Subject: Octocopter for dropping relief supplies

Hello,

We fly medicine and small supplies to places that floods cut off. We need an octocopter that carries 5 kg, lets it go from the air on command, and comes home for more. We'll build 60 a year.

The goods come as plain packages, up to 140 x 160 mm in section and 300 mm long, with nothing on them to hang them by. They must travel enclosed and be loaded by hand while the aircraft stands on the ground. A loss of power must never release them. The pilot needs a steerable view ahead, and a view straight down at the drop.

With the full load it should hover for 21 minutes on one charge in mild weather. We work outdoors from -10 to 50 C and in winds up to 8 m/s. If one motor fails, the others must have enough lift to bring it down under control. It lands loaded, at up to 0.5 m/s, on firm level ground.

Ready to fly with cargo it must stay under 25 kg, the limit of our licence class. It starts from a pad 2.5 m square. Between flights it travels in a van bay 1.0 x 1.0 m and 0.85 m high. One person must be able to get it ready, and change the battery, without tools. Our chargers are for twelve-cell packs of 44.4 V.

We are a machining and sheet-metal workshop. We can't lay up or cut carbon fibre, and we won't make moulds for this number.

Please send us a design that we can build ourselves.

Regards,
Flight operations

---

**What 25 kg and 21 minutes ask of each rotor**

The empty mass is budgeted at 16.3 kg, so 21.3 kg with cargo. Our aluminium parts are heavier than carbon ones, and my estimate with wiring is up to 24.6 kg loaded. I size the lift for that: 24.6 x 9.81 / 8 = 30 N a rotor. If one motor dies, its opposite can't simply be shut down: both turn the same way, and the aircraft would spin. Sharing the weight so that tilt and yaw balance, the three left of that hand carry 43, 35 and 43 N, and the other four 43, 43, 18 and 18 N.

A 560 mm propeller with an estimated thrust coefficient of 0.0535 gives 0.0535 x 1.225 x (5,500/60)² x 0.56⁴ = 54 N at 5,500 rpm. That is 1.8 times the weight. Hover needs about 4,100 rpm and 0.8 N m. The motor gives 1.5 N m lasting and 2.2 N m at its peak.

Hover takes about 3.1 kW. A twelve-cell 30 Ah pack, used to 85%, lasts 44.4 x 30 x 0.85 / 3,100 = 0.365 h, or 22 minutes.

**Eight arms that fit a van**

Four arms with rotors in pairs would be simpler. But the lower rotors work in the upper ones' wash; a 20% loss would cut 22 minutes to about 18. So each rotor gets its own arm. On a 1,600 mm motor circle the discs clear each other by 52 mm, and the swept circle is 2,160 mm.

Fixed arms can't enter a 1 m bay, so they fold 75 degrees. Folding up would make lift open the joint, and the latch would carry 54 x 0.582 = 31 N m. Folding down puts the pin low, and lift presses the socket's upper face on the root block. The latch then holds only the arm's weight, under 5 N m in flight and about 17 N m at touchdown, at 3.5 times the weight. The face bears at least 22 mm above the pin, so it takes at most 1.4 kN. The 6 mm pin, in double shear, sees 25 MPa.

The latch has a 10 degree wedge that takes up play. The rising arm lifts it by a ramp, a spring drops it, and a thumb opens it. The blades turn on shoulder screws and fold side by side along the arm.

**A hub and arms without cutting carbon**

The arm tubes are 30 x 28 mm carbon, bought cut and drilled. At full thrust the bending at the socket's mouth is 54 x 532 / 639 mm³ = 45 MPa. Struts and skids are bought in the same way.

Hub plates are 2.5 mm phenolic laminate, which we can rout. Their mid-planes lie 48.5 mm apart, so an arm's 33 N m becomes about 690 N in each plate. Four M3 screws share it at 23 MPa on the laminate. Root blocks, sockets and pods are milled from 6061 aluminium; eight of each per aircraft justify fixtures. Pinch lugs and saw slits clamp the tubes without glue.

**Motors**

The stator is 57 x 18 mm inside a 67 mm bell. We turn its carrier from 6061 and the bell from 7075, and buy the stator, magnets and 698 bearings. The lower bearing takes the thrust through a clip on the shaft; the upper one floats on a wave washer.

**Holding 5 kg with the power off**

A hook would need rigged cargo, so the load rides in a box with an opening floor. If a servo held a door directly, 5 kg halfway across it would ask 49 x 0.144 = 7 N m, and a power cut would drop the load. Instead a 6 mm steel pin at each end runs through keepers on both doors. The servo's horn and link stand in line when locked, so no current is needed.

Drawing the pin takes 23 mm of travel. The servo's 2 N m on an 18 mm horn gives 111 N when the horn stands square to the pull. With the load just inside the hatch I estimate that 0.9 N m is needed. Each keeper has a round head, so the guide's roof can't pry on it when the loaded sill twists.

A single door would be twice as wide and twice as heavy, and ask four times the lifting torque. Two doors fall by their own weight. A servo for each lifts it by a cord: about 36 N in an 8 m/s wind, on a 45 mm crank, is at most 1.6 N m against a 3 N m stall. For a drop the cranks slacken the cords first, then the pins are drawn. On the way up the cranks run 10 degrees past shut, which holds the keepers on their stops while the pins go home.

**A box from flat sheet**

A one-piece shell would need a mould. Flat 0.8 mm ASA walls, cut from sheet and joined by bonded strips, need none. The side walls lean almost as the legs do, which leaves the widest floor between the skids. Doors, sills and keepers are laser-cut and bent 5052 aluminium. Hinge blocks, servo mounts and release hoods are printed in nylon powder, because their shapes would otherwise need moulds or long milling.

Foam tape alone would have to carry the floor's sills on the walls. If it crept loose at 50 C, the load would fall, so eight 3 mm rivets a wall go through wall, tape and sill, clear of the open hatch. A package hard against one end hangs about 45 N on that end's sill. Touchdown makes it 2 + 0.5² / (9.81 x 0.017) = 3.5 times as much, or 158 N. If only the four nearest rivets took it, each would press 39 N on 3 x 0.8 mm of ASA. That is 16 MPa, of an estimated 30 MPa at 50 C. The pin lies 16 mm inside the flange, which also pulls each head with about 60 N, or under 5 MPa round its edge.

The hatch opening is 162 mm wide and 181 mm high, clear of its stop. There are 452 mm between the hoods that keep cargo off the releases.

**Landing, battery and views**

Before gear and foam give, the floor is 20 mm above the ground, on skids 640 mm apart with foam sleeves. I estimate 17 mm of give at 0.5 m/s.

The pack lies on a tray under the hub, held by hook-and-loop straps, and slides out over the hatch side. A three-axis gimbal hangs on rubber at the other end. A small fixed camera looks down through a window in one door.

**Current and cables**

Hover draws 3,100 / 44.4 = 70 A through a 150 A plug. Each arm has a 30 A fuse and a controller in its pod, set to 25 A from the pack. The leads run inside the tube, with slack for the fold and rubber sleeves on both sides of it. Servo leads come down a strut on the hatch side, clear of the battery's way out.

**Building and servicing it**

Root blocks, strut blocks and electronics go on the bottom plate first. Landing gear and arms follow, then the top plate closes the hub. The box is built apart and hung under the tray by four screws. Gimbal and propellers go on last. A pod cover comes off with three screws to reach the controller.

**Check against the brief**

- 5 kg: lift, latch and floor rivets suffice by calculation. The doors' 10 mm deep edges aren't shown to; their bending and sag under 3.5 times the load must be worked out. The riveted joint and the glued roof rails are still to be proved loaded at 50 C.
- 21 minutes: 22 by calculation; to be tested on a thrust stand. Hot thin air or a cold pack would use up that margin.
- Under 25 kg: to be tested by weighing the first aircraft. The budget gives 21.3 kg, but the heavy estimate of 24.6 kg leaves only 0.4 kg. Beyond that, pods and root blocks must be milled lighter.
- Pad of 2.5 m: met, 2.16 m.
- Van bay: met, about 0.85 m square and 0.74 m high with arms and blades folded.
- Package size: met, through a 162 x 181 mm opening.
- No release on power loss: met.
- One motor out: in mild air the lift is there, at most 43 N of 54 N on any rotor with the cargo in the middle, and about 46 N with it at one end. At 50 C only 54 x 288 / 323 = 48 N are left, too close for an estimated coefficient; the thrust stand must show them, or the motors turn faster. Control is to be tested.
- Wind, -10 to 50 C, and touchdown at 0.5 m/s: to be tested. Only 3 mm remain under the floor at touchdown, less the doors' sag; if that is more, the struts must be longer.
- Set-up and battery change without tools: met, by thumb latches, straps and plug. Whether one person can lift up to 19.6 kg from the van is to be asked.
- Both views, the 44.4 V pack, no carbon cutting and no moulds: met.

Some weak spots stay open. The motors aren't sealed and the top plate has open windows, so this is no machine for steady rain; the buyer must say whether it has to be. Nothing brakes a folding arm; it must be lowered by hand. One that slips can crush fingers under the fold, so a warning label lies on the top plate behind each latch, and the manual has one hand hold the arm well out on its tube before the other opens the latch. The hazard remains until the fold gets a brake or damper. Nothing centres the cargo, so the rotors must trim it. The doors can't open on the ground. All eight controllers at their limit would draw 200 A, which plug and pack fuse stand only for seconds. A fuse blown in flight means a crash, so the flight controller is set to hold the total to 150 A; full lift then drops to (150 / 70)^(2/3) = 1.7 times the weight.

The doors' sums, the fold's brake and the proofs of thrust and joints at 50 C hold up the release; the current limit, to be tried tied down, holds up only the first flight.

design.py (build123d, millimetres) builds the pieces and their assembly, and ends with product, the parts list, where each made piece names the folder of its shop programs. Its other words: bodies: what moves as one, the first standing still; joins: how the copies of a body hold; joints: a tree, each at 0 in the pose drawn; stops: copies that meet at the end of a range; loops: pins that close a linkage; springs: their two ends; cables: drawn only; order: each copy with the way it comes from, and how far; show: about six seconds of the product at work; slings: cloth or cord fast to two bodies; carries: the load of its use; yearly: how many are made in a year; spec: the ratings, loads, sizes and flows of such a product; drives: what moves each axis; tools: tool points with their payload; balances: it walks, flies, swims or balances; tolerances: datums, sizes and fits that matter, by piece. Part 1 of 4:

FILE: design.py
"""Octocopter with folding arms and a 5 kg drop box. Millimetres and degrees; the hatch faces -y."""

import functools
from math import acos, asin, atan2, cos, degrees, hypot, pi, radians, sin, sqrt, tan

from build123d import *


# ---- Layout
MOTOR_R, ARM_Z = 800, 699
ARM_ANGLES = [22.5 + 45 * k for k in range(8)]
ROTOR_POSES = [93, 90, 86, 88, 87, 89, 95, 90]
M2_CLEAR, M3_CLEAR, M4_CLEAR, TAPPING_PILOT, TAPPING_CLEAR, PILOT_DEPTH = 2.4, 3.4, 4.5, 2.3, 3.2, 10
PITCH = {2: 0.4, 2.5: 0.45, 3: 0.5, 4: 0.7, 7: 0.75}
SLIP = 0.1  # a tube's bore over the tube

PLATE_T, HUB_FLAT, HUB_SIDE, EAR_R, EAR_HALF = 2.5, 177, 42, 206, 22.5
ABOVE, BELOW = 22, 24  # from the arm axis to the top and the bottom plate
HUB_GAP, TOP_Z, FLOOR_Z = ABOVE + BELOW, ARM_Z + ABOVE, ARM_Z - BELOW
BELLY_Z = FLOOR_Z - PLATE_T
WINDOW_IN, WINDOW_OUT, WINDOW_HALF, CENTRE_HOLE = 52, 122, 22, 12
SPACER_D, INNER_RING, OUTER_RING, THREAD_DEPTH = 8, 74, 158, 9
PANEL_R, PANEL_T, PANEL_L, TAB_AT, TAB_W, TAB_RELIEF = 165, 2, 86, 24, 12.4, 1.6
SLOT_L, SLOT_W, PANEL_H = 14, 2.2, HUB_GAP - 0.2
SWITCH_X, SWITCH_D, LED_X, LED_D = -14, 7.1, 18, 5.1
STACK = 28  # half the square of the board's screws
MAIN_WAY, AERIAL_WAY, CAMERA_WAY, WAY_D = (-14, -108), (123, -72), (0, 84), 22  # grommet holes
VENT_R, VENT_D = 90, 26  # openings of the bottom plate
PUCK_AT, PUCK_D, PUCK_H, FOOT_D, FOOT_H = (110, -40), 78, 14, 22, 3

FACE_R, BLOCK_L, BLOCK_HALF, BLOCK_WALL, BLOCK_FRONT, BLOCK_BOSS = 212, 52.5, 21.5, 2.5, 7.5, 4.5
BLOCK_SCREWS = [(x, y) for x in (-48, -12) for y in (-15.5, 15.5)]
SHELF_X, SHELF_LOW, SHELF_TOP = -19, 1, 8  # seat of the latch spring
BLOCK_WAY_D, BLOCK_WAY_Z, WAY_CHAMFER, LINER_T = 18, -8.5, 0.8, 1.5  # rubber lines the leads' way on both sides of the fold
CHIN_T, CHIN_Z = 5.5, -30  # the block's face runs on below the plate and stops the folded arm
EAR_Y, EAR_Z, CHEEK_L, CHEEK_TOP, CHEEK_PLAY = 9, 10.5, 12, -9, 0.1
FOLD_X, FOLD_Z, FOLD_D, FOLD_ANGLE, HEEL = 6, -16.5, 6, 75, 13
SOCKET_D, SOCKET_L, SOCKET_FLAT, SOCKET_BACK, SOCKET_SEAT, SOCKET_WAY_D, CROSS_X = 34, 56, 16.6, 18, 16, 24, 33
GROOVE_X, GROOVE_W, GROOVE_Z, CATCH_Z, CATCH_R = 4.5, 10, 13.2, 16.4, 1.5  # the socket's groove, and the rounded lip that the latch catches
PAD_Z, FACE_RELIEF, FORK_LEAD, BORE_LEAD = 6, 0.4, 0.8, 0.5  # the socket bears on the block above PAD_Z only
KEEL_HALF, KEEL_FILLET, LUG_Z, LUG_R, LUG_FILLET = 5.5, 6.2, -23, 5, 4.2
SLIT_W, SAW_D, SAW_Z = 1.5, 40, -34
SOCKET_LUG, SOCKET_SLIT = SOCKET_L - LUG_R, SOCKET_L - 12
LATCH_X, LATCH_Z, LATCH_T, LATCH_PIN, LATCH_TAIL, LATCH_UNDER, THUMB_X, THUMB_H = -4.5, 16, 8, 3, 13, 3.5, 11, 20
# The rising arm lifts the tooth by its ramp. The tooth's back is a self-locking wedge, which can sink 0.8 further and takes up the fold's play
TOOTH_Z, TOOTH_LAND, TOOTH_WEDGE, TOOTH_RAMP, LATCH_NOSE, TAIL_GAP = 14.2, 1, 10, 25, 17.5, 1.1
LATCH_BORE = LATCH_PIN + 0.1
LATCH_OPEN = degrees(asin((LATCH_Z - SHELF_TOP) / hypot(LATCH_TAIL, LATCH_UNDER)) - atan2(LATCH_UNDER, LATCH_TAIL))
SPRING_X, SPRING_Z, SPRING_D, SPRING_WIRE, SPRING_COILS, SPRING_FREE = -14, 2, 6, 0.7, 6, 13.5  # 7 N shut and 15 N open, which the thumb feels as 4 and 9 N
SPRING_L = LATCH_Z - LATCH_UNDER - SPRING_Z
LABEL_X, LABEL_SIZE = -30, (26, 36, 0.2)  # warning on the top plate behind each latch, between the screws

# ---- Arm tube and pod; x counts from the motor's axis. Arms, struts and skids are stock carbon tube, which its supplier cuts and drills
TUBE_D, TUBE_WALL = 30, 1
RIM_CHAMFER, RIM_ARC = 1, 224  # round the motor's seat
POD_R, POD_HALF, DECK_Z, DECK_T, DECK_STEP, NECK_X, BLEND_ANGLE, BLEND_R = 36, 18, 13, 3, -36, -50, 35, 12
SLEEVE_D, SLEEVE_X, POD_SEAT, POD_LUGS, CLOCK_X, CLOCK_Z, CLOCK_SEAT = 35, -90, -46, (-75, -52), -75, 17.3, 5
POD_ROOM, POD_BOSS, POD_WAY_D, POD_WAY_Z, COVER_D, COVER_T, COVER_R, COVER_THREAD = 34.5, 4, 24, -1.5, 69.6, 1, 31, 6.5
DRAIN_Y, DRAIN_D = 25, 6  # air in and rain out
COVER_SCREWS = [(COVER_R * cos(radians(a)), COVER_R * sin(radians(a))) for a in (0, 120, 240)]
TUBE_R0 = FACE_R + SOCKET_SEAT
TUBE_L = MOTOR_R + POD_SEAT - TUBE_R0
ESC_SIZE, ESC_PAD_T = (50, 34, 12), 1

# ---- Motor
MOTOR_D, MOTOR_H, BASE_D, BASE_T, HUB_D, HUB_T = 67, 32, 66, 3, 39, 5
SPIGOT_D, SPIGOT_H, MOTOR_PCD, LEAD_R, LEAD_D, PHASE_D = 24, 2, 32, 26.5, 9, 3
MOTOR_SCREWS = [(MOTOR_PCD / 2 * cos(radians(a)), MOTOR_PCD / 2 * sin(radians(a))) for a in range(45, 360, 90)]
SHAFT_D, BEARING_D, BEARING_W, CARRIER_TOP = 8, 19, 6, 23  # bearing 698
BEARING_SEAT, JOURNAL_D, BELL_SEAT = BEARING_D + 0.02, SHAFT_D + 0.005, SHAFT_D + 0.04  # the outer rings slide in, the inner ones sit on k5, and the shaft is pressed into H7
SLEEVE_BORE, SLEEVE_OUT, SLEEVE_L = SHAFT_D + 0.1, 10, CARRIER_TOP + SPIGOT_H - 2 * BEARING_W  # spacer between the inner rings
PRELOAD_H, PRELOAD_BORE = 0.8, 15.5  # wave washer under the upper outer ring, drawn as a plain ring of its fitted height
STATOR_D, STATOR_BORE, STATOR_Z, STATOR_H, END_TURN, SLOTS, POLES, AIR_GAP = 57, 30, 8, 18, 2.5, 24, 28, 0.4
FLUTE_D = 8  # the stator's seat is fluted over each motor screw, whose thread runs through the hub
RING_D, RING_H, GLUE_GAP = 64, 19, 0.05
RING_Z = STATOR_Z + (STATOR_H - RING_H) / 2
SKIRT_Z, BELL_ROOF, BELL_ROOM_D, BELL_HUB_D, BELL_HUB_Z, BELL_NOSE_D = 4, 29.5, 60, 22, 24, 11.4
PILOT_D, PILOT_H, CLIP_T, END_PLAY = 10, 2.5, 0.7, 0.2
BELL_SEAM_Z, BELL_SEAM_W, BELL_SEAM_D = 23, 1, MOTOR_D - 1.2  # the crown is closed; cooling air leaves under the skirt

# ---- Propeller. The carbon blades come as matched pairs; each bell is balanced with putty under its roof
PIVOT_R, YOKE_SCREW_R, YOKE_T, YOKE_BOSS, CAP_T, ROOT_T, ROOT_R, WASHER_T = 23.5, 7.5, 5.5, 13, 3, 6, 9, 1
EAR_RELIEF, THREAD_BOSS, HEAD_SINK, HEAD_SINK_D = 2, 8, 1.7, 6.2
# The pivot screw is tightened on its shoulder, with its head 0.2 over the cap. A light wave washer under the blade's bush, drawn as a plain ring, alone sets its friction
WAVE_GAP, PIVOT_D, SHOULDER_L, SHOULDER_SEAT, PIVOT_THREAD = 0.7, 5, 12, 1.1, 4
YOKE_H, PIVOT_HEAD_Z = YOKE_T + WAVE_GAP + ROOT_T + WASHER_T, YOKE_T - SHOULDER_SEAT + SHOULDER_L
BLADE_Z = MOTOR_H + YOKE_H - WASHER_T - ROOT_T / 2
BLADE_FOLD = (-100, 100)  # until the root meets the yoke
# radius, leading edge, trailing edge, pitch angle, thickness, share of airfoil (0: a plain bar)
BLADE_ROOT = [(PIVOT_R + ROOT_R, ROOT_R, -ROOT_R, 0, ROOT_T, 0), (40, 10.5, -12.5, 5, 5.6, 0.35), (51, 12.5, -21.5, 14, 4.9, 0.8), (63, 14, -31, 19, 4.4, 1)]
BLADE_SPAN = [BLADE_ROOT[-1], (105, 15.5, -28, 15.5, 4.1, 1), (150, 15, -24.5, 12, 3.5, 1), (195, 12, -21, 9.5, 2.9, 1), (238, 8, -17.5, 7.5, 2.2, 1), (280, 2.5, -14, 6.5, 1.4, 1)]
CAMBER, NOSE_T, TAIL_T = 0.03, 0.9, 0.7

# ---- Landing gear; z runs up the strut from the skid's axis
SKID_X, SKID_Z, SKID_D, SKID_L, STRUT_Y, STRUT_D, STRUT_LEAN = 320, 18, 18, 596, 80, 20, 19
FOAM_D, FOAM_L, FOAM_Y, CAP_PLUG, CAP_HEAD = 36, 196, 97, 12, 10
TEE_D, TEE_L, TEE_FLAT, TEE_SEAT, TEE_NECK, TEE_H, TEE_BOLT = 25, 28, 12, 12, 14, 44, 30
STRUT_TOP = (BELLY_Z - SKID_Z) / cos(radians(STRUT_LEAN))
STRUT_X = SKID_X - STRUT_TOP * sin(radians(STRUT_LEAN))
HEAD_D, HEAD_SEAT, HEAD_FLANGE, HEAD_H, HEAD_SCREW, HEAD_BOLTS = 26, 7, 10, 45, 18, (20, 37)  # strut block
STRUT_L = STRUT_TOP - HEAD_SEAT - TEE_SEAT
TIE_T, TIE_TOP, TIE_H, TIE_EYE, TIE_SHOULDER, TIE_KNEE = 3, 9, 24, 7, 80, 62
AERIAL_D, AERIAL_L, AERIAL_Z, AERIAL_ANGLE, AERIAL_TIES = 9, 125, 514, 55, (560, 620)

# ---- Battery bay
POST_AT, POST_D, TRAY_Z, TRAY_HALF, PAD_T = (96, 48), 10, 504, (105, 75), 2
POST_FLOOR, POST_WING = 3, 9.5  # each post's top is screwed into a seat in a strut block, so that the tray doesn't sway on the plates
POST_L = BELLY_Z - POST_FLOOR - TRAY_Z - PLATE_T
PACK_SIZE, PACK_Z = (108, 216, 124), TRAY_Z + PLATE_T + PAD_T
STRAP_W, STRAP_T, STRAP_Y = 25, 1.5, 32
HANGER_AT = (78, 62)
PLUG_TOP, PLUG_LOW, PLUG_SIZE, BALANCE_AT = (-32, -171, 606), (-25, -213, 563), (24, 12), (-62, -183, 526)
MAIN_D, LEAD_TIE_AT, LEAD_TIE_TIP, LEAD_TIE_W = 6.5, (-8, -230, 525), (-11, -173, 558), 8

BOX_X, BOX_Y, WALL_Z, ROOF_Z, SIDE_LEAN, END_LEAN, SKIN = 297, 299, 32, 480, 19.5, 15, 0.8
BOX_H = ROOF_Z - WALL_Z
ROOF_X, ROOF_Y = BOX_X - BOX_H * tan(radians(SIDE_LEAN)), BOX_Y - BOX_H * tan(radians(END_LEAN))
STRIP_W, STRIP_BEND, HEM_W, SEAM = 21, 1.5, 9, 1.6
CORNER_ANGLE = 90 - degrees(asin(sin(radians(SIDE_LEAN)) * sin(radians(END_LEAN))))
HATCH_W, HATCH_LOW, HATCH_H, HATCH_GAP, BORDER_W, JAMB_W, LINTEL_W, STOP_W = 174, 173, 193, 1, 8, 12, 10, 7
HATCH_TOP = HATCH_LOW + HATCH_H
TAPE_H, TAPE_T, HATCH_OPEN = 56, 0.5, 179.6
BUTTON_AT, BUTTON_W, BUTTON_L, BUTTON_T, BUTTON_HEAD = HATCH_TOP + 12, 19, 50, 3, 12
FINGER_D, FINGER_DOWN = 16, 17  # a finger hole in the hatch, which the shut button covers
FRICTION_SQUEEZE = 0.2
BUTTON_WASHER_Z = SKIN + BUTTON_T + 1 - FRICTION_SQUEEZE
PATCH_AT, PATCH_SIZE, ROOF_WAY, ROOF_WAY_D = (12, -126), (36, 40), (42, -137), 8

# ---- Floor and release
DOOR_T, DOOR_TOP, DOOR_H, DOOR_IN, DOOR_OUT, DOOR_HALF = 0.6, WALL_Z - 2, 10, 2.5, 295.8, 299.5
LIP_W, LIP_HALF, RIB_W, RIB_T = 12, 250, 22, 1  # an angle closes each long edge to a channel, and a rib joins the two
HINGE_X, HINGE_Z, HINGE_Y, HINGE_D, LUG_Y, LUG_L, NOTCH = 290, DOOR_TOP - DOOR_H / 2, 276, 4, 10, 16, 5.5  # LUG_Y: the lug's middle, beyond HINGE_Y
LUG_PLAY, HINGE_TAB = 0.5, (-4.5, 4)  # each lug stands between the door's end flange and a tab, which takes the outer flange's load straight to the pin
HINGE_EAR = 1.5  # the bend of each end flange stops so far behind the hinge, and the flange's corner drops as much, to swing clear under wall and corner strip
SILL_Z, SILL_T, SILL_W, SILL_H, SIDE_SILL_HALF, END_SILL_HALF = WALL_Z + 2.5, 1, 22, 22, 262, 280
SILL_TOP, SILL_TAPE, SILL_TAPE_AT = SILL_Z + SILL_T, (520, 19, 1), 16.5
FLOOR_RIVETS = [(s * x, SILL_TAPE_AT) for s in (-1, 1) for x in (100, 120, 160, 210)]  # on each wall; those of the front stand beside the opened hatch
CORNER_SCREWS = [(-38, 4), (-22, 4), (-8, -24), (-8, -38)]  # from the hinge; two in the end sill, two in the side sill
RELEASE_Y, PIN_Z, PIN_D, PIN_TIP, PIN_CONE, PIN_POINT, PIN_EYE, TONGUE_T, TONGUE_L = 276, 11, 6, 16, 5, 1.5, -42, 3, 12
GUIDE_X, GUIDE_HALF, GUIDE_H, GUIDE_SLOT, GUIDE_SCREWS = (-33, 23), 12, 24, 5.5, [(-24, -8), (-24, 8), (18, -8), (18, 8)]
KEEPER_T, KEEPER_W, KEEPER_FOOT, KEEPER_OVER, KEEPER_RIVETS = 1.5, 20, 24, 9, [(10.5, -5.5), (10.5, 5.5)]
KEEPER_HEAD_R = KEEPER_OVER  # round about its eye, so that the guide's roof can't pry on it when the loaded sill twists
HORN_R, HORN_T, LINK_L, LINK_T, LINK_PIN_D, SERVO_SWING = 18, 3, 35, 1.5, 3, 90
SERVO_X = PIN_EYE - LINK_L - HORN_R
PIN_TRAVEL = HORN_R + LINK_L - sqrt(LINK_L**2 - HORN_R**2)
LINK_Y = TONGUE_T / 2 + 0.1
SERVO_TOP, SERVO_EARS, SERVO_MID = 9, 18, SERVO_X + 10
SERVO_HOLES = [(SERVO_MID + x, PIN_Z + z) for x in (-24, 24) for z in (-5, 5)]  # standard servo, 40 x 20, holes 48 x 10
MOUNT_SCREWS = [(SERVO_MID + x, 36) for x in (-25, 25)]
HOOD_X, HOOD_FRONT, HOOD_H, HOOD_SLOPE, HOOD_T, HOOD_FOOT = (-132, 60), 50, 30, 35, 1.2, 2  # keeps the cargo off the release and sheds it
HOOD_SCREWS, CLINCH_HOLE = [(HOOD_X[0] - 6, -5), (HOOD_X[1] + 6, -5)], 4.2
SIGHT_AT, SIGHT_SIZE, SIGHT_LENS, SIGHT_WINDOW = (44, -4), (19, 19, 14), 12, 18  # the drop camera looks straight down through sill and door
SIGHT_SCREWS = [(-7, 7), (7, -7)]

# ---- Door drive. A servo under the roof lifts each door shut by a crank and a cord along the side wall.
# The crank slackens the cord just before a drop: the door falls by its own weight, and the cargo never bears on the servo
CRANK_X, CRANK_Z, CRANK_R, CRANK_T, CORD_D, CORD_EYE_T, CORD_SEAT, DOOR_OPEN = 100, 405, 45, 2, 2, 2.5, 4.5, 75
CRANK_OVER = 10  # past the shut door the crank draws the cord 6 mm tighter, which holds the keepers on their stops while the pins go home
CRANK_Y = CORD_EYE_T / 2 + 0.1
EYE_X, EYE_H, EYE_W, EYE_HOLE, EYE_FOOT, EYE_RIVETS = HINGE_X - 54, 16, 22, LINK_PIN_D + 0.1, 10.5, [(-6, -5.8), (6, -5.8)]
BRIDGE_W, BRIDGE_H, BRIDGE_WALL, BRIDGE_SCREW, BRIDGE_DOWN = 28, 18, 2, 8, 7
SERVO_PLUG, SERVO_PLUG_AT = (10, 8.5, 26), (131, -82, BELLY_Z - 48)

# ---- Electronics
BOARD_FLAT, BOARD_T, BOARD_LIFT, DECK_LIFT, FC_DECK, FC_DECK_T, FC_PAD_T, FC_SIZE = 62, 2, 5, 14, 68, 2, 3, (44, 64, 15)
BOARD_Z = FLOOR_Z + BOARD_LIFT
FC_DECK_Z = BOARD_Z + BOARD_T + DECK_LIFT
FC_Z = FC_DECK_Z + FC_DECK_T + FC_PAD_T
OUTLET_R, OUTLET_Y, OUTLET_SIZE = 52, 9, (26, 10.2, 5.2)  # XT30, socket and plug mated
INLET_Y, INLET_X, INLET_D, AUX_X, AUX_Y, SENSE_AT = -54, (-16, 0), 4.4, 55, (13, -1), (-14, 54)
PORT_SIZE, PORT_ROWS, PORT_PITCH = (4, 8, 4), (4.5, 10.5), 11.5  # the flight controller's sockets all open sideways
REGULATOR_SIZE, REGULATOR_X, RADIO_SIZE, RADIO_Y = (20, 40, 10), (118, 141), (64, 40, 15), 127

# ---- Camera gimbal under the nose, which is the side away from the hatch
GIMBAL_Y, ELBOW_T, DAMPER_D, DAMPER_H, DAMPER_AT, BRACKET_SCREWS = 200, 2, 8, 10, (19, 14), [(-18, 155), (18, 155)]
GIMBAL_D, GIMBAL_H, GIMBAL_BASE, GIMBAL_BORE, GIMBAL_THREAD, M25_CLEAR = 28, 15, 6, 5, 4, 2.9
GIMBAL_SCREWS = [(9.5 * cos(radians(a)), 9.5 * sin(radians(a))) for a in range(45, 360, 90)]
GIMBAL_DROP, GIMBAL_BACK, GIMBAL_SIDE, CAMERA_SIZE, LENS_D, LENS_L = 44, 49, 34, (30, 40, 34), 22, 9  # from the camera's centre to the arms
ROLL_REACH, CRADLE_REACH = GIMBAL_BACK - GIMBAL_H - ELBOW_T, GIMBAL_SIDE - GIMBAL_H - ELBOW_T
GIMBAL_TOP = BELLY_Z - 2 * ELBOW_T - DAMPER_H

LOW = (Align.CENTER, Align.CENTER, Align.MIN)
HIGH = (Align.CENTER, Align.CENTER, Align.MAX)
UP = (0, 0, 1)
SIGNS = [(1, 1), (-1, 1), (-1, -1), (1, -1)]


def turn(point, angle):
    c, s = cos(radians(angle)), sin(radians(angle))
    return (point[0] * c - point[1] * s, point[0] * s + point[1] * c, *point[2:])


def four(point):
    return [(sx * point[0], sy * point[1]) for sx, sy in SIGNS]


def mirrored(half):
    """Corners above the x axis, followed by their images below it."""
    return [*half, *((c[0], -c[1], *c[2:]) for c in half[::-1] if c[1])]


def outline(corners, plane=Plane.XY):
    """A closed outline through corners (x, y) or (x, y, radius)."""
    with BuildSketch(plane) as sketch:
        with BuildLine():
            Polyline(*(c[:2] for c in corners), close=True)
        make_face()
        for c in corners:
            if len(c) > 2:
                fillet(sketch.vertices().sort_by_distance((c[0], c[1], 0))[0], c[2])
    return sketch.sketch


def half_section(corners):
    """The half section of a round piece, from corners (diameter, z)."""
    return outline([(c[0] / 2, *c[1:]) for c in corners], Plane.XZ)


def drilled(d, depth):
    """A hole from z = 0 down."""
    with BuildPart() as hole:
        Cylinder(d / 2, depth, align=HIGH)
    return hole.part


def tapped(d, depth):
    """A blind thread from z = 0 down, with the tap drill's run beyond it."""
    core, end = d - PITCH[d], depth + 3 * PITCH[d]
    with BuildPart() as hole:
        revolve(half_section([(0, 0), (d, 0), (d, -depth), (core, -depth), (core, -end), (0, -end - 0.18 * core)]), Axis.Z)
    return hole.part


def seat(d, depth, lead=0.5):
    """A flat-bottomed bore from z = 0 down, with a lead-in."""
    with BuildPart() as hole:
        revolve(half_section([(0, 0), (d + 2 * lead, 0), (d, -lead), (d, -depth), (0, -depth)]), Axis.Z)
    return hole.part


def facing(at, way):
    """A place whose z looks along way."""
    return Plane(at, z_dir=way).location


def folded(base, flanges, t, r):
    """Sheet of thickness t on z = 0. Each flange (from, to, angle, outline) bends up from an edge of the base, at inside radius r."""
    with BuildPart() as sheet:
        extrude(outline(base), t, dir=UP)
        for a, b, angle, corners in flanges:
            along = Vector(*b) - Vector(*a)
            hinge = Axis((*a, t + r), -along) if angle > 0 else Axis((*a, -r), along)
            revolve(Face(Wire.make_polygon([(*a, 0), (*b, 0), (*b, t), (*a, t)])), hinge, abs(angle))
            leg = outline(corners, Plane((*a, 0), along, (0, 0, -1))).rotate(hinge, abs(angle))
            extrude(leg, t, dir=Vector(UP).rotate(Axis((0, 0, 0), hinge.direction), abs(angle)))
    return sheet.part


def flange(a, b, angle, height):
    length = hypot(b[0] - a[0], b[1] - a[1])
    return a, b, angle, [(0, 0), (length, 0), (length, height), (0, height)]


def setback(radius, angle):
    return radius * tan(radians(angle / 2))


# ================================================================ Hub

PLATE_SCREWS = [turn((FACE_R + x, y), a) for a in ARM_ANGLES for x, y in BLOCK_SCREWS]
SPACERS = [turn((INNER_RING, 0), a) for a in ARM_ANGLES] + [turn((OUTER_RING, 0), a) for a in range(0, 360, 90)]
PUCKS = [(s * PUCK_AT[0], PUCK_AT[1]) for s in (-1, 1)]
HEAD_SCREWS = [p for s in (-1, 1) for p in four((STRUT_X, STRUT_Y + s * HEAD_SCREW))]
WAYS = [MAIN_WAY, CAMERA_WAY, *((s * AERIAL_WAY[0], AERIAL_WAY[1]) for s in (-1, 1))]


def hub_sketch():
    """What both plates share: eight ears, the panels' slots and the screws of root blocks, spacers and board."""
    ear = [turn((HUB_FLAT, HUB_SIDE, 8), -22.5), (EAR_R, -EAR_HALF, 3), (EAR_R, EAR_HALF, 3), turn((HUB_FLAT, -HUB_SIDE, 8), 22.5)]
    with BuildSketch() as sketch:
        add(outline([turn(c, a) for a in ARM_ANGLES for c in ear]))
        with PolarLocations(PANEL_R, 8), Locations((0, -TAB_AT), (0, TAB_AT)):
            SlotOverall(SLOT_L, SLOT_W, rotation=90, mode=Mode.SUBTRACT)
        with Locations(*PLATE_SCREWS, *SPACERS, *four((STACK, STACK))):
            Circle(M3_CLEAR / 2, mode=Mode.SUBTRACT)
    return sketch.sketch


def window_sketch():
    with BuildSketch() as sketch:
        with BuildLine():
            RadiusArc((WINDOW_IN, 0), (WINDOW_OUT, WINDOW_HALF), 170)
            Line((WINDOW_OUT, WINDOW_HALF), (WINDOW_OUT, -WINDOW_HALF))
            RadiusArc((WINDOW_OUT, -WINDOW_HALF), (WINDOW_IN, 0), 170)
        make_face()
        fillet(sketch.vertices(), 3.2)
    return sketch.sketch


def make_top_plate():
    with BuildPart() as plate:
        with BuildSketch():
            add(hub_sketch())
            with PolarLocations(0, 8):
                add(window_sketch(), mode=Mode.SUBTRACT)
            Circle(CENTRE_HOLE / 2, mode=Mode.SUBTRACT)
            with Locations(*PUCKS):
                Circle(M3_CLEAR / 2, mode=Mode.SUBTRACT)
        extrude(amount=PLATE_T)
    return plate.part


def make_bottom_plate():
    with BuildPart() as plate:
        with BuildSketch():
            add(hub_sketch())
            with Locations(*four(POST_AT), *HEAD_SCREWS):
                Circle(M4_CLEAR / 2, mode=Mode.SUBTRACT)
            with Locations(*BRACKET_SCREWS):
                Circle(M3_CLEAR / 2, mode=Mode.SUBTRACT)
            with Locations(*WAYS):
                Circle(WAY_D / 2, mode=Mode.SUBTRACT)
            with PolarLocations(VENT_R, 4, 45):
                Circle(VENT_D / 2, mode=Mode.SUBTRACT)
            Circle(VENT_D, mode=Mode.SUBTRACT)
        extrude(amount=PLATE_T)
    return plate.part


def panel_sketch():
    with BuildSketch() as sketch:
        Rectangle(PANEL_L, PANEL_H)
        with GridLocations(2 * TAB_AT, 0, 2, 1):
            Rectangle(TAB_W, PANEL_H + 2 * PLATE_T)
            with GridLocations(TAB_W + 2 * TAB_RELIEF, PANEL_H, 2, 2):
                Circle(TAB_RELIEF, mode=Mode.SUBTRACT)
    return sketch.sketch


def make_side_panel():
    with BuildPart() as panel:
        extrude(panel_sketch(), PANEL_T)
    return panel.part


def make_front_panel():
    with BuildPart() as panel:
        extrude(panel_sketch(), PANEL_T)
        for x, d in (SWITCH_X, SWITCH_D), (LED_X, LED_D):
            with Locations((x, 0)):
                Hole(d / 2)
    return panel.part


def pillar(d, length, thread):
    """A round pillar with a thread in each end."""
    with BuildPart() as part:
        Cylinder(d / 2, length, align=LOW)
        chamfer(part.edges().filter_by(GeomType.CIRCLE), 0.3)
        with Locations(Pos(0, 0, length), Rot(180, 0, 0)):
            add(tapped(thread, THREAD_DEPTH), mode=Mode.SUBTRACT)
    return part.part


def make_hub_spacer():
    return pillar(SPACER_D, HUB_GAP, 3)


def make_tray_post():
    return pillar(POST_D, POST_L, 4)


def make_box_hanger():
    with BuildPart() as hanger:
        Cylinder(POST_D / 2, TRAY_Z - ROOF_Z, align=LOW)
        chamfer(hanger.edges().filter_by(GeomType.CIRCLE), 0.3)
        Hole(4 / 2)
    return hanger.part


def ring(bore, d, height):
    with BuildPart() as part:
        Cylinder(d / 2, height, align=LOW)
        Hole(bore / 2)
    return part.part


def make_puck_foot():
    return ring(M3_CLEAR, FOOT_D, FOOT_H)


def make_puck():
    with BuildPart() as puck:
        revolve(half_section([(0, 0), (PUCK_D - 14, 0), (PUCK_D, 3, 2), (PUCK_D, 9, 4), (58, PUCK_H - 0.6), (55, PUCK_H - 0.6), (55, PUCK_H - 1.6), (53, PUCK_H - 1.6), (53, PUCK_H), (0, PUCK_H)]), Axis.Z)
        extrude(outline([(-8, PUCK_D / 2 - 4), (8, PUCK_D / 2 - 4), (0, PUCK_D / 2 + 10, 3)], Plane.XY.offset(2)), 7, dir=UP)
        with Locations(Rot(180, 0, 0)):
            add(drilled(3, 7), mode=Mode.SUBTRACT)
    return puck.part


def make_grommet():
    with BuildPart() as grommet:
        bore, lip = WAY_D - 4, WAY_D + 3
        revolve(half_section([(bore, -1.5), (lip, -1.5), (lip, 0), (WAY_D, 0), (WAY_D, PLATE_T), (lip, PLATE_T), (lip, PLATE_T + 1.5), (bore, PLATE_T + 1.5)]), Axis.Z)
    return grommet.part


# ================================================================ Arm fold


def block_room(end):
    """The root block's pocket, open toward the hub, as far as x = end."""
    boss_y, wall_y = BLOCK_SCREWS[1][1] - BLOCK_BOSS, BLOCK_HALF - BLOCK_WALL
    inner, outer = BLOCK_SCREWS[0][0] + BLOCK_BOSS, BLOCK_SCREWS[2][0] - BLOCK_BOSS
    front = [(end, wall_y, 4.2)] if end < outer else [(outer, wall_y, 4.2), (outer, boss_y, 3.7), (end, boss_y, 4.2)]
    return mirrored([(-BLOCK_L - 1, BLOCK_HALF + 1), (-BLOCK_L, BLOCK_HALF + 1), (-BLOCK_L, boss_y, 3.7), (inner, boss_y, 3.7), (inner, wall_y, 4.2), *front])


def make_root_block():
    with BuildPart() as block:
        extrude(outline(mirrored([(-BLOCK_L, BLOCK_HALF), (0, BLOCK_HALF)]), Plane.XY.offset(-BELOW)), HUB_GAP, dir=UP)
        for end, low, top in (-BLOCK_FRONT, -BELOW, SHELF_LOW), (SHELF_X, SHELF_LOW, SHELF_TOP), (-BLOCK_FRONT, SHELF_TOP, ABOVE):
            extrude(outline(block_room(end), Plane.XY.offset(low)), top - low, dir=UP, mode=Mode.SUBTRACT)
        with Locations((0, 0, CHIN_Z)):
            Box(CHIN_T, 2 * BLOCK_HALF, -BELOW - CHIN_Z, align=(Align.MAX, Align.CENTER, Align.MIN))
        # Cheeks for the socket, and ears for the latch
        cheek = [(0, -BELOW), (CHEEK_L, -BELOW, 5), (CHEEK_L, CHEEK_TOP, 5), (0, CHEEK_TOP)]
        for s in (-1, 1):
            extrude(outline(cheek, Plane.XZ.offset(s * BLOCK_HALF)), BLOCK_HALF - SOCKET_FLAT - CHEEK_PLAY, dir=(0, s, 0))
            notch = [(s * EAR_Y, ABOVE), (s * EAR_Y, EAR_Z, 2.2), (s * BLOCK_HALF, EAR_Z), (s * BLOCK_HALF, ABOVE)]
            extrude(outline(notch, Plane.YZ), BLOCK_FRONT, dir=(-1, 0, 0), mode=Mode.SUBTRACT)
        with Locations((0, 0, SHELF_TOP)):
            Box(2 * BLOCK_FRONT + 2, LATCH_T + 0.4, HUB_GAP, align=LOW, mode=Mode.SUBTRACT)
        with Locations((SPRING_X, 0, SHELF_TOP)):
            add(drilled(SPRING_D + 0.5, SHELF_TOP - SPRING_Z), mode=Mode.SUBTRACT)
        with Locations(facing((0, 0, BLOCK_WAY_Z), (1, 0, 0))):
            add(seat(BLOCK_WAY_D, BLOCK_FRONT + 1, WAY_CHAMFER), mode=Mode.SUBTRACT)
        for x, y, z, d in (FOLD_X, BLOCK_HALF, FOLD_Z, FOLD_D), (LATCH_X, EAR_Y, LATCH_Z, LATCH_PIN):
            with Locations(facing((x, y, z), (0, 1, 0))):
                add(seat(d, 2 * y, BORE_LEAD if d == FOLD_D else 0.3), mode=Mode.SUBTRACT)
        with Locations(*(facing((x, y, z), (0, 0, z)) for x, y in BLOCK_SCREWS for z in (ABOVE, -BELOW))):
            add(tapped(3, THREAD_DEPTH), mode=Mode.SUBTRACT)
    return block.part


def keeled_section(d, plane):
    """A sleeve's section with the keel that its pinch lugs are cut from."""
    with BuildSketch(plane) as sketch:
        Circle(d / 2)
        Rectangle(2 * KEEL_HALF, LUG_R - LUG_Z + 1, align=(Align.CENTER, Align.MAX))
        fillet([v for v in sketch.vertices() if LUG_Z < v.Y < -d / 4], KEEL_FILLET)
    return sketch.sketch


def lug(x, top, sides=(-1, 1)):
    """Corners of a pinch lug under the line z = top."""
    root = lambda s: (x + s * LUG_R, top, LUG_FILLET) if s in sides else (x + s * LUG_R, top)
    return [root(-1), (x - LUG_R, LUG_Z - LUG_R, LUG_R - 0.1), (x + LUG_R, LUG_Z - LUG_R, LUG_R - 0.1), root(1)]


def slit(start, end):
    """What the slitting saw takes between two places of its arbor."""
    with BuildPart() as cut:
        with BuildSketch(Plane.XZ), Locations(((start + end) / 2, SAW_Z)):
            SlotCenterToCenter(abs(end - start), SAW_D)
        extrude(amount=SLIT_W / 2, both=True)
    return cut.part


def pinch_hole():
    """Clear through the +y half of a lug, tapped in the other."""
    with BuildPart() as hole, Locations(Rot(-90, 0, 0)):
        Cylinder(M3_CLEAR / 2, KEEL_HALF + 2, align=LOW)
        Cylinder(3 / 2, KEEL_HALF + 2, align=HIGH)
    return hole.part


def make_arm_socket():
    under = -SOCKET_D / 2 - 0.5
    heel_root = Vector(FOLD_X, FOLD_Z) + Vector(turn((-FOLD_X, 0), FOLD_ANGLE))
    heel_tip = heel_root + Vector(turn((0, -HEEL), FOLD_ANGLE))
    catch = [(GROOVE_X + GROOVE_W, SOCKET_D), (GROOVE_X + GROOVE_W, GROOVE_Z), (GROOVE_X, GROOVE_Z), (GROOVE_X, CATCH_Z), (0, CATCH_Z, CATCH_R), (0, PAD_Z), (FACE_RELIEF, PAD_Z)]
    side = [*catch, (FACE_RELIEF, FOLD_Z), (heel_root.X, heel_root.Y), (heel_tip.X, heel_tip.Y), (CROSS_X - 3, under, 6), *lug(SOCKET_LUG, under, (-1,))[:3], (SOCKET_L, SOCKET_D)]
    with BuildPart() as socket:
        extrude(keeled_section(SOCKET_D, Plane.YZ), SOCKET_L)
        Box(SOCKET_BACK, SOCKET_D + 2, LUG_R - LUG_Z, align=(Align.MIN, Align.CENTER, Align.MAX))
        extrude(outline(side, Plane.XZ), SOCKET_FLAT, both=True, mode=Mode.INTERSECT)
        with Locations(facing((SOCKET_L, 0, 0), (1, 0, 0))):
            add(seat(TUBE_D + SLIP, SOCKET_L - SOCKET_SEAT), mode=Mode.SUBTRACT)
        with Locations(facing((0, 0, 0), (-1, 0, 0))):
            add(seat(SOCKET_WAY_D, SOCKET_L, WAY_CHAMFER), mode=Mode.SUBTRACT)
        lead = FACE_RELIEF + FORK_LEAD
        for s in (-1, 1):
            extrude(outline([(0, s * (SOCKET_FLAT - lead)), (lead, s * SOCKET_FLAT), (0, s * SOCKET_FLAT)]), SOCKET_D, both=True, mode=Mode.SUBTRACT)
        with Locations(facing((FOLD_X, SOCKET_FLAT, FOLD_Z), (0, 1, 0))):
            add(seat(FOLD_D, 2 * SOCKET_FLAT, BORE_LEAD), mode=Mode.SUBTRACT)
        with Locations(facing((CROSS_X, 0, 0), (0, 1, 0))):
            Hole(M3_CLEAR / 2)
        with Locations((SOCKET_LUG, 0, LUG_Z)):
            add(pinch_hole(), mode=Mode.SUBTRACT)
        add(slit(SOCKET_SLIT, SOCKET_L + SAW_D), mode=Mode.SUBTRACT)
    return socket.part


def clip_pin(d, grip, head_d, head_h, groove_d, groove_w):
    """Half section of a headed pin that an E-clip keeps: the head on z = 0, the shank down."""
    end = -grip - groove_w - 1.5
    return [(0, head_h), (head_d - 0.6, head_h), (head_d, head_h - 0.3), (head_d, 0), (d, 0), (d, -grip), (groove_d, -grip),
            (groove_d, -grip - groove_w), (d, -grip - groove_w), (d, end + 0.4), (d - 0.8, end), (0, end)]


FOLD_GRIP = 2 * BLOCK_HALF + 0.2
FOLD_PIN = clip_pin(FOLD_D - 0.04, FOLD_GRIP, 9, 1.5, 5, 0.75)  # groove for DIN 6799 5


def make_fold_pin():
    with BuildPart() as pin:
        revolve(half_section(FOLD_PIN), Axis.Z)
    return pin.part


def make_arm_latch():
    """About its pivot: the tail rests on the spring, and the tooth wedges behind the socket's lip. With the arm folded the tail lies under the top plate."""
    top, low = ABOVE - LATCH_Z, TOOTH_Z - LATCH_Z
    wedge = lambda y: GROOVE_X - LATCH_X + (CATCH_Z - LATCH_Z - y) * tan(radians(TOOTH_WEDGE))
    nose = low + (LATCH_NOSE - wedge(low) - TOOTH_LAND) * tan(radians(TOOTH_RAMP))
    side = [(-LATCH_TAIL, -LATCH_UNDER), (3.5, -LATCH_UNDER, 3), (3.5, 1.5, 1.6), (wedge(3), 3, 1.6), (wedge(low), low), (wedge(low) + TOOTH_LAND, low),
            (LATCH_NOSE, nose), (LATCH_NOSE, nose + 1.5, 1), (THUMB_X, 7, 3), (THUMB_X, THUMB_H, 1), (THUMB_X - 3, THUMB_H, 1), (THUMB_X - 3, 9.5, 1.6), (4.9, 9.5, 1),
            (2.1, top - 0.5, 1.6), (-5, 3.5, 4), (-9, top - TAIL_GAP), (-LATCH_TAIL, top - TAIL_GAP)]
    with BuildPart() as latch:
        extrude(outline(side), LATCH_T / 2, both=True)
        Hole(LATCH_BORE / 2)
        with Locations(facing((THUMB_X, THUMB_H - 5, 0), (1, 0, 0))):
            add(drilled(4, 4), mode=Mode.SUBTRACT)
    return latch.part


def make_latch_spring():
    return ring(SPRING_D - 2 * SPRING_WIRE, SPRING_D, SPRING_L)


def liner(d, length):
    """A rubber sleeve with round mouths, which grips in a bore of diameter d."""
    bore = d - 2 * LINER_T
    with BuildPart() as part:
        revolve(half_section([(bore, 0, 1), (d + 0.2, 0), (d + 0.2, length), (bore, length, 1)]), Axis.Z)
    return part.part


def tube(d, length, holes):
    """A tube along z. holes: (z, the way in, diameter, through both walls)."""
    with BuildPart() as part:
        add(ring(d - 2 * TUBE_WALL, d, length))
        for z, way, hole, both in holes:
            with Locations(facing((0, 0, z), way)):
                Cylinder(hole / 2, 2 * d, align=Align.CENTER if both else LOW, mode=Mode.SUBTRACT)
    return part.part


ARM_HOLES = [(CROSS_X - SOCKET_SEAT, (0, 1, 0), M3_CLEAR, True), (TUBE_L + CLOCK_X - POD_SEAT, (-1, 0, 0), M2_CLEAR, False)]


def make_arm_tube():
    return tube(TUBE_D, TUBE_L, ARM_HOLES)


# ================================================================ Pod and motor


def pod_sketch():
    """The pod in plan: a drop that runs out into the sleeve."""
    reach = hypot(NECK_X, POD_HALF)
    touch = turn((POD_R, 0), degrees(atan2(POD_HALF, NECK_X) - atan2(sqrt(reach**2 - POD_R**2), POD_R)))
    with BuildSketch() as sketch:
        with BuildLine():
            Polyline(*mirrored([touch, (NECK_X, POD_HALF), (SLEEVE_X, POD_HALF)]))
            ThreePointArc(touch, (POD_R, 0), (touch[0], -touch[1]))
        make_face()
    return sketch.sketch


def pod_room_sketch():
    with BuildSketch(Plane.XY.offset(-POD_HALF)) as sketch:
        Circle(POD_ROOM)
        with PolarLocations(COVER_R + POD_BOSS, 3):
            SlotCenterToCenter(2 * POD_BOSS, 2 * POD_BOSS, mode=Mode.SUBTRACT)
        offset(amount=-5.2)
        offset(amount=5.2)
    return sketch.sketch


DECK_WAYS = [turn((LEAD_R, 0), a) for a in (180, -90, -45, 45, 90)]  # for the phase leads, and for the air that the bell draws past the controller


RIM_CUT_R, RIM_CUT = POD_R + 0.5, RIM_CHAMFER + 0.5  # where the chamfer's V has its point, and how deep


def rim_chamfer():
    """Round the front of the deck, with a run-out at each end."""
    with BuildPart() as cut:
        start = Plane.XZ.rotated((0, 0, -RIM_ARC / 2))
        revolve(outline([(RIM_CUT_R - RIM_CUT, 0), (RIM_CUT_R, -RIM_CUT), (RIM_CUT_R + RIM_CUT, 0)], start), Axis.Z, RIM_ARC)
        with Locations(*(turn((RIM_CUT_R, 0), s * RIM_ARC / 2) for s in (-1, 1))):
            Cone(0, RIM_CUT, RIM_CUT, align=HIGH)
    return cut.part

def make_motor_pod():
    flare = POD_R + 1 - NECK_X
    blend = [(SLEEVE_X, 0), (SLEEVE_X, SLEEVE_D / 2), (NECK_X, SLEEVE_D / 2, BLEND_R), (NECK_X + flare, SLEEVE_D / 2 + flare * tan(radians(BLEND_ANGLE))), (NECK_X + flare, 0)]
    with BuildPart() as neck:
        revolve(outline(blend), Axis.X)
        with Locations((SLEEVE_X, 0, 0)):
            Box(NECK_X + flare - SLEEVE_X, 2 * KEEL_HALF, 2 * flare, align=(Align.MIN, Align.CENTER, Align.MAX))
        fillet([e for e in neck.edges() if abs(abs(e.center().Y) - KEEL_HALF) < 0.01 and e.bounding_box().size.X > 1 and e.center().Z > -flare], KEEL_FILLET)
    with BuildPart() as pod:
        extrude(pod_sketch(), POD_HALF, both=True)
        add(neck.part, mode=Mode.INTERSECT)
        with Locations((DECK_STEP, 0, DECK_Z)):
            Box(3 * POD_R, 3 * POD_R, POD_HALF, align=(Align.MIN, Align.CENTER, Align.MIN), mode=Mode.SUBTRACT)
        rib = [(SLEEVE_X, 1 - POD_HALF), (SLEEVE_X, -POD_HALF), *(c for x in POD_LUGS for c in lug(x, -POD_HALF)), (DECK_STEP - 4, -POD_HALF), (DECK_STEP - 4, 1 - POD_HALF)]
        extrude(outline(rib, Plane.XZ), KEEL_HALF, both=True)
        # The controller's room, with the cover's rebate and screws
        extrude(pod_room_sketch(), POD_HALF + DECK_Z - DECK_T, dir=UP, mode=Mode.SUBTRACT)
        with Locations(facing((0, 0, -POD_HALF), (0, 0, -1))):
            add(drilled(COVER_D + 0.4, COVER_T), mode=Mode.SUBTRACT)
        with Locations(*(facing((x, y, COVER_T - POD_HALF), (0, 0, -1)) for x, y in COVER_SCREWS)):
            add(tapped(3, COVER_THREAD), mode=Mode.SUBTRACT)
        # The motor's seat
        with Locations((0, 0, DECK_Z)):
            add(rim_chamfer(), mode=Mode.SUBTRACT)
            add(seat(SPIGOT_D, DECK_T + 1, 0.3), mode=Mode.SUBTRACT)
            with Locations(*MOTOR_SCREWS):
                add(drilled(M3_CLEAR, DECK_T), mode=Mode.SUBTRACT)
            with Locations(*DECK_WAYS):
                add(drilled(LEAD_D, DECK_T), mode=Mode.SUBTRACT)
        # The tube's seat
        with Locations(facing((SLEEVE_X, 0, 0), (-1, 0, 0))):
            add(seat(TUBE_D + SLIP, POD_SEAT - SLEEVE_X), mode=Mode.SUBTRACT)
        with Locations(facing((POD_SEAT, 0, POD_WAY_Z), (-1, 0, 0))):
            add(drilled(POD_WAY_D, -POD_SEAT - POD_ROOM + 4), mode=Mode.SUBTRACT)
        with Locations((CLOCK_X, 0, CLOCK_Z)):
            Cylinder(CLOCK_SEAT / 2, 2, align=LOW, mode=Mode.SUBTRACT)
            add(drilled(2, 4), mode=Mode.SUBTRACT)
        with Locations(*((x, 0, LUG_Z) for x in POD_LUGS)):
            add(pinch_hole(), mode=Mode.SUBTRACT)
        add(slit(SLEEVE_X - SAW_D, POD_LUGS[1]), mode=Mode.SUBTRACT)
    return pod.part


def make_pod_cover():
    with BuildPart() as cover:
        Cylinder(COVER_D / 2, COVER_T, align=LOW)
        with Locations(*COVER_SCREWS):
            Hole(M3_CLEAR / 2)
        with GridLocations(0, 2 * DRAIN_Y, 1, 2):
            Hole(DRAIN_D / 2)
    return cover.part


STATOR_SEAT = STATOR_BORE - GLUE_GAP
CARRIER_UPPER = [(STATOR_SEAT - 1, CARRIER_TOP), (STATOR_SEAT, CARRIER_TOP - 0.5), (STATOR_SEAT, STATOR_Z), (STATOR_BORE + 4, STATOR_Z), (STATOR_BORE + 4, HUB_T),
                 (HUB_D, HUB_T), (HUB_D + 2 * (HUB_T - BASE_T), BASE_T), (BASE_D - 1, BASE_T), (BASE_D, BASE_T - 0.5)]
CARRIER_LOWER = [(SPIGOT_D - 0.7, -SPIGOT_H), (SPIGOT_D - 0.06, 0.3 - SPIGOT_H), (SPIGOT_D - 0.06, 0), (BASE_D - 1, 0), (BASE_D, 0.5)]
CARRIER_BORE = BEARING_D - 2
CARRIER_VENTS = [turn((-LEAD_R, 0), a) for a in range(0, 360, 45)]


def make_stator_carrier():
    with BuildPart() as carrier:
        revolve(half_section([(CARRIER_BORE, CARRIER_TOP), *CARRIER_UPPER, *CARRIER_LOWER[::-1], (CARRIER_BORE, -SPIGOT_H)]), Axis.Z)
        for mouth, depth in (Pos(0, 0, CARRIER_TOP), BEARING_W + PRELOAD_H), (facing((0, 0, -SPIGOT_H), (0, 0, -1)), BEARING_W):
            with Locations(mouth):
                add(seat(BEARING_SEAT, depth, 0.3), mode=Mode.SUBTRACT)
        with Locations(*MOTOR_SCREWS):
            with Locations((0, 0, HUB_T)):
                Cylinder(FLUTE_D / 2, CARRIER_TOP - HUB_T, align=LOW, mode=Mode.SUBTRACT)
            Hole(3 / 2)
        with Locations(*CARRIER_VENTS):
            Hole(LEAD_D / 2)
    return carrier.part


def make_bearing_spacer():
    return ring(SLEEVE_BORE, SLEEVE_OUT, SLEEVE_L)


def make_lead_bush():
    """Lines the phase leads' way through deck and carrier."""
    with BuildPart() as bush:
        revolve(half_section([(LEAD_D - 1.6, -1), (LEAD_D + 2, -1), (LEAD_D + 2, 0), (LEAD_D + 0.2, 0), (LEAD_D + 0.2, DECK_T + BASE_T), (LEAD_D - 1.6, DECK_T + BASE_T)]), Axis.Z)
    return bush.part


def make_stator():
    """Laminated stack with its 24 wound teeth."""
    with BuildPart() as stator:
        with BuildSketch():
            Circle(STATOR_D / 2)
            Circle(STATOR_BORE / 2, mode=Mode.SUBTRACT)
            with PolarLocations(STATOR_D / 2, SLOTS):
                Rectangle(3, 1.6, mode=Mode.SUBTRACT)
        extrude(amount=STATOR_H)
        with Locations((0, 0, STATOR_H / 2)), PolarLocations(22.5, SLOTS, 180 / SLOTS):
            Box(9, 4.4, STATOR_H + 2 * END_TURN)
    return stator.part


def make_magnet_ring():
    """Steel flux ring with its 28 magnets."""
    bore = STATOR_D + 2 * AIR_GAP
    with BuildPart() as part:
        with BuildSketch():
            Circle((RING_D - GLUE_GAP) / 2)
            Circle(bore / 2, mode=Mode.SUBTRACT)
            with PolarLocations(bore / 2, POLES):
                Rectangle(3.6, 1.2, mode=Mode.SUBTRACT)
        extrude(amount=RING_H)
    return part.part


BELL_CROWN = [(28, MOTOR_H), (MOTOR_D - 5, MOTOR_H - 1.5), (MOTOR_D, MOTOR_H - 3.5)]
BELL_BORE = [(RING_D + 1, SKIRT_Z), (RING_D, SKIRT_Z + 0.5), (RING_D, RING_Z + RING_H), (BELL_ROOM_D, RING_Z + RING_H)]
YOKE_SCREWS = [(-YOKE_SCREW_R, 0), (YOKE_SCREW_R, 0)]


def make_motor_bell():
    hub = [(BELL_ROOM_D, BELL_ROOF), (BELL_HUB_D, BELL_ROOF), (BELL_HUB_D, BELL_HUB_Z), (BELL_NOSE_D, BELL_HUB_Z), (BELL_NOSE_D, CARRIER_TOP), (SHAFT_D, CARRIER_TOP)]
    with BuildPart() as bell:
        revolve(half_section([(SHAFT_D, MOTOR_H), *BELL_CROWN, (MOTOR_D, SKIRT_Z), *BELL_BORE, *hub]), Axis.Z)
        with Locations(*YOKE_SCREWS):
            Hole(3 / 2)
        with Locations((0, 0, BELL_SEAM_Z)):
            add(ring(BELL_SEAM_D, MOTOR_D + 1, BELL_SEAM_W), mode=Mode.SUBTRACT)
    return bell.part


CLIP_Z = -SPIGOT_H - END_PLAY - CLIP_T
SHAFT = [(0, MOTOR_H + PILOT_H), (PILOT_D - 0.8, MOTOR_H + PILOT_H), (PILOT_D - 0.05, MOTOR_H + PILOT_H - 0.4), (PILOT_D - 0.05, MOTOR_H), (BELL_SEAT, MOTOR_H),
         (BELL_SEAT, CARRIER_TOP + 1), (JOURNAL_D, CARRIER_TOP + 0.5), (JOURNAL_D, CLIP_Z + 0.75), (6, CLIP_Z + 0.75), (6, CLIP_Z), (JOURNAL_D, CLIP_Z),
         (JOURNAL_D, CLIP_Z - 1.5), (SHAFT_D - 1, CLIP_Z - 2), (0, CLIP_Z - 2)]  # groove for DIN 6799 6


def make_motor_shaft():
    with BuildPart() as shaft:
        revolve(half_section(SHAFT), Axis.Z)
    return shaft.part


# ================================================================ Propeller

PIVOTS = [(PIVOT_R, 0), (-PIVOT_R, 0)]


def yoke_sketch():
    with BuildSketch() as sketch:
        Rectangle(2 * PIVOT_R, 15)
        SlotCenterToCenter(8, 20)
        with Locations(*PIVOTS):
            Circle(ROOT_R)
        fillet([v for v in sketch.vertices() if abs(abs(v.Y) - 7.5) < 0.01], 5.2)
        with Locations(*YOKE_SCREWS):
            Circle(M3_CLEAR / 2, mode=Mode.SUBTRACT)
    return sketch.sketch


def make_yoke():
    with BuildPart() as yoke:
        extrude(yoke_sketch(), YOKE_H)
        with Locations((YOKE_BOSS, 0, YOKE_T), (-YOKE_BOSS - PIVOT_R, 0, YOKE_T)):
            Box(PIVOT_R, PIVOT_R, YOKE_H, align=(Align.MIN, Align.CENTER, Align.MIN), mode=Mode.SUBTRACT)
        with BuildSketch(), PolarLocations(YOKE_BOSS, 2):
            Rectangle(PIVOT_R, PIVOT_R, align=(Align.MIN, Align.CENTER))
            with Locations((PIVOT_R - YOKE_BOSS, 0)):
                Circle(THREAD_BOSS / 2, mode=Mode.SUBTRACT)
        extrude(amount=EAR_RELIEF, mode=Mode.SUBTRACT)
        with Locations(*((x, y, YOKE_T) for x, y in PIVOTS)):
            add(drilled(PIVOT_D + 0.1, SHOULDER_SEAT), mode=Mode.SUBTRACT)
            Hole(4 / 2)
        with Locations(Rot(180, 0, 0)):
            add(seat(PILOT_D, PILOT_H + 0.5, 0.3), mode=Mode.SUBTRACT)
    return yoke.part


def make_yoke_cap():
    with BuildPart() as cap:
        extrude(yoke_sketch(), CAP_T)
        with Locations(*PIVOTS):
            Hole(PIVOT_D / 2 + 0.05)
        with Locations(*((x, y, CAP_T) for x, y in YOKE_SCREWS)):
            add(drilled(HEAD_SINK_D, HEAD_SINK), mode=Mode.SUBTRACT)
    return cap.part


def camber_line(row, f):
    """The point of a blade section's middle line that lies f of the chord behind the leading edge."""
    radius, lead, trail, angle, _, foil = row
    y = lead + f * (trail - lead)
    return Vector(radius - PIVOT_R, y, y * tan(radians(angle)) + 4 * CAMBER * foil * (lead - trail) * f * (1 - f))


def blade_section(row):
    """A cambered airfoil with a round nose, which fills out to a plain bar at the root."""
    thick, foil = row[4:]
    steps = [0.015, 0.06, 0.15, 0.3, 0.5, 0.75, 1]
    airfoil = lambda f: NOSE_T + (thick - NOSE_T) * sqrt(1 - (1 - (f - steps[0]) / (0.3 - steps[0])) ** 2) if f < 0.3 else thick - (thick - TAIL_T) * ((f - 0.3) / 0.7) ** 1.7
    skin = lambda side: [camber_line(row, f if f > steps[0] else f * foil) + Vector(0, 0, side * (foil * airfoil(f) + (1 - foil) * thick) / 2) for f in steps]
    upper, lower = skin(1), skin(-1)
    return Wire([Edge.make_spline(upper, parameters=[sqrt(f) for f in steps]), Edge.make_line(upper[-1], lower[-1]),
                 Edge.make_spline(lower[::-1], parameters=[1 - sqrt(f) for f in steps[::-1]]), Edge.make_spline([lower[0], camber_line(row, 0), upper[0]])])


@functools.cache
def make_blade_ccw():
    with BuildPart() as blade:
        with BuildSketch():
            Circle(ROOT_R)
            Rectangle(ROOT_R, 2 * ROOT_R, align=(Align.MIN, Align.CENTER))
            Circle(PIVOT_D / 2 + 0.05, mode=Mode.SUBTRACT)  # the bore of its steel bush
        extrude(amount=ROOT_T / 2, both=True)
        for rows in BLADE_ROOT, BLADE_SPAN:
            loft([Face(blade_section(row)) for row in rows])
    return blade.part


def make_blade_cw():
    with BuildPart() as blade:
        add(make_blade_ccw())
        mirror(about=Plane.XZ, mode=Mode.REPLACE)
    return blade.part


def make_blade_pivot():
    with BuildPart() as screw:
        revolve(half_section([(0, 1.8), (7.5, 1.8), (9, 1), (9, 0), (PIVOT_D - 0.02, 0), (PIVOT_D - 0.02, -SHOULDER_L), (4, -SHOULDER_L), (4, -SHOULDER_L - PIVOT_THREAD), (0, -SHOULDER_L - PIVOT_THREAD)]), Axis.Z)
        with BuildSketch(Plane.XY.offset(1.8)):
            RegularPolygon(1.5, 6, major_radius=False)
        extrude(amount=-2, mode=Mode.SUBTRACT)
    return screw.part


# ================================================================ Landing gear and battery bay

STRUT_HOLES = [(TEE_BOLT - TEE_SEAT, (1, 0, 0), M3_CLEAR, True), *((STRUT_L + HEAD_SEAT - z, (0, 1, 0), M4_CLEAR, True) for z in HEAD_BOLTS)]
SKID_HOLES = [(SKID_L / 2 + s * STRUT_Y, (1, 0, 0), M3_CLEAR, True) for s in (-1, 1)]


def make_strut():
    return tube(STRUT_D, STRUT_L, STRUT_HOLES)


def make_skid():
    return tube(SKID_D, SKID_L, SKID_HOLES)


def make_skid_sleeve():
    return ring(SKID_D, FOAM_D, FOAM_L)


PLUG_D = SKID_D - 2 * TUBE_WALL - 0.1
SKID_CAP = [(0, CAP_HEAD), (SKID_D - 8, CAP_HEAD), (SKID_D, CAP_HEAD - 4), (SKID_D, 0), (PLUG_D, 0), (PLUG_D, 1 - CAP_PLUG), (PLUG_D - 2, -CAP_PLUG), (0, -CAP_PLUG)]


def make_skid_cap():
    with BuildPart() as cap:
        revolve(half_section(SKID_CAP), Axis.Z)
    return cap.part


def make_skid_tee():
    with BuildPart() as tee:
        with BuildSketch(Plane.XZ):
            Circle(TEE_FLAT)
            Rectangle(2 * TEE_FLAT, TEE_NECK, align=(Align.CENTER, Align.MIN))
        extrude(amount=TEE_L / 2, both=True)
        with Locations((0, 0, TEE_NECK)):
            Cylinder(TEE_D / 2, TEE_H - TEE_NECK, align=LOW)
        Box(2 * TEE_FLAT, 2 * TEE_L, 4 * TEE_H, mode=Mode.INTERSECT)
        with Locations((0, 0, TEE_H)):
            add(seat(STRUT_D + SLIP, TEE_H - TEE_SEAT), mode=Mode.SUBTRACT)
        with Locations(facing((0, TEE_L / 2, 0), (0, 1, 0)), facing((0, -TEE_L / 2, 0), (0, -1, 0))):
            add(seat(SKID_D + SLIP, TEE_L / 2), mode=Mode.SUBTRACT)
        with Locations(*(facing((0, 0, z), (1, 0, 0)) for z in (0, TEE_BOLT))):
            Hole(M3_CLEAR / 2)
    return tee.part


POST_SEATS = [(POST_AT[0] - STRUT_X, s * (STRUT_Y - POST_AT[1])) for s in (-1, 1)]  # one at each end, so that one block fits all four corners
HEAD_HALF = POST_SEATS[1][1] + 8


def make_strut_block():
    """Its z is the strut's axis; the slanted face through the origin bears on the bottom plate."""
    side = [(HEAD_D / 2, HEAD_SCREW, 8), (POST_WING, HEAD_HALF, 6)]
    with BuildPart() as block:
        extrude(outline(mirrored([*side, *((-c[0], *c[1:]) for c in side[::-1])]), Plane.XY.offset(-HEAD_FLANGE)), 2 * HEAD_FLANGE, dir=UP)
        with BuildSketch(Plane.XY.offset(-HEAD_H)):
            Circle(HEAD_D / 2 - 0.5)
            Rectangle(HEAD_D, 2 * TEE_FLAT, mode=Mode.INTERSECT)
        extrude(amount=HEAD_H - HEAD_FLANGE)
        with Locations(facing((0, 0, -HEAD_H), (0, 0, -1))):
            add(seat(STRUT_D + SLIP, HEAD_H - HEAD_SEAT), mode=Mode.SUBTRACT)
        with Locations(*(facing((0, 0, -z), (0, 1, 0)) for z in HEAD_BOLTS)):
            Hole(M4_CLEAR / 2)
        with Locations(Rot(0, STRUT_LEAN, 0)):
            Box(4 * HEAD_D, 4 * HEAD_D, HEAD_D, align=LOW, mode=Mode.SUBTRACT)
            with Locations((0, -HEAD_SCREW), (0, HEAD_SCREW)):
                add(drilled(4, 2 * HEAD_FLANGE - 6), mode=Mode.SUBTRACT)
            with Locations(*POST_SEATS):
                add(drilled(M4_CLEAR, POST_FLOOR), mode=Mode.SUBTRACT)
                with Locations((0, 0, -POST_FLOOR)):
                    add(drilled(POST_D + SLIP, HEAD_FLANGE), mode=Mode.SUBTRACT)
    return block.part
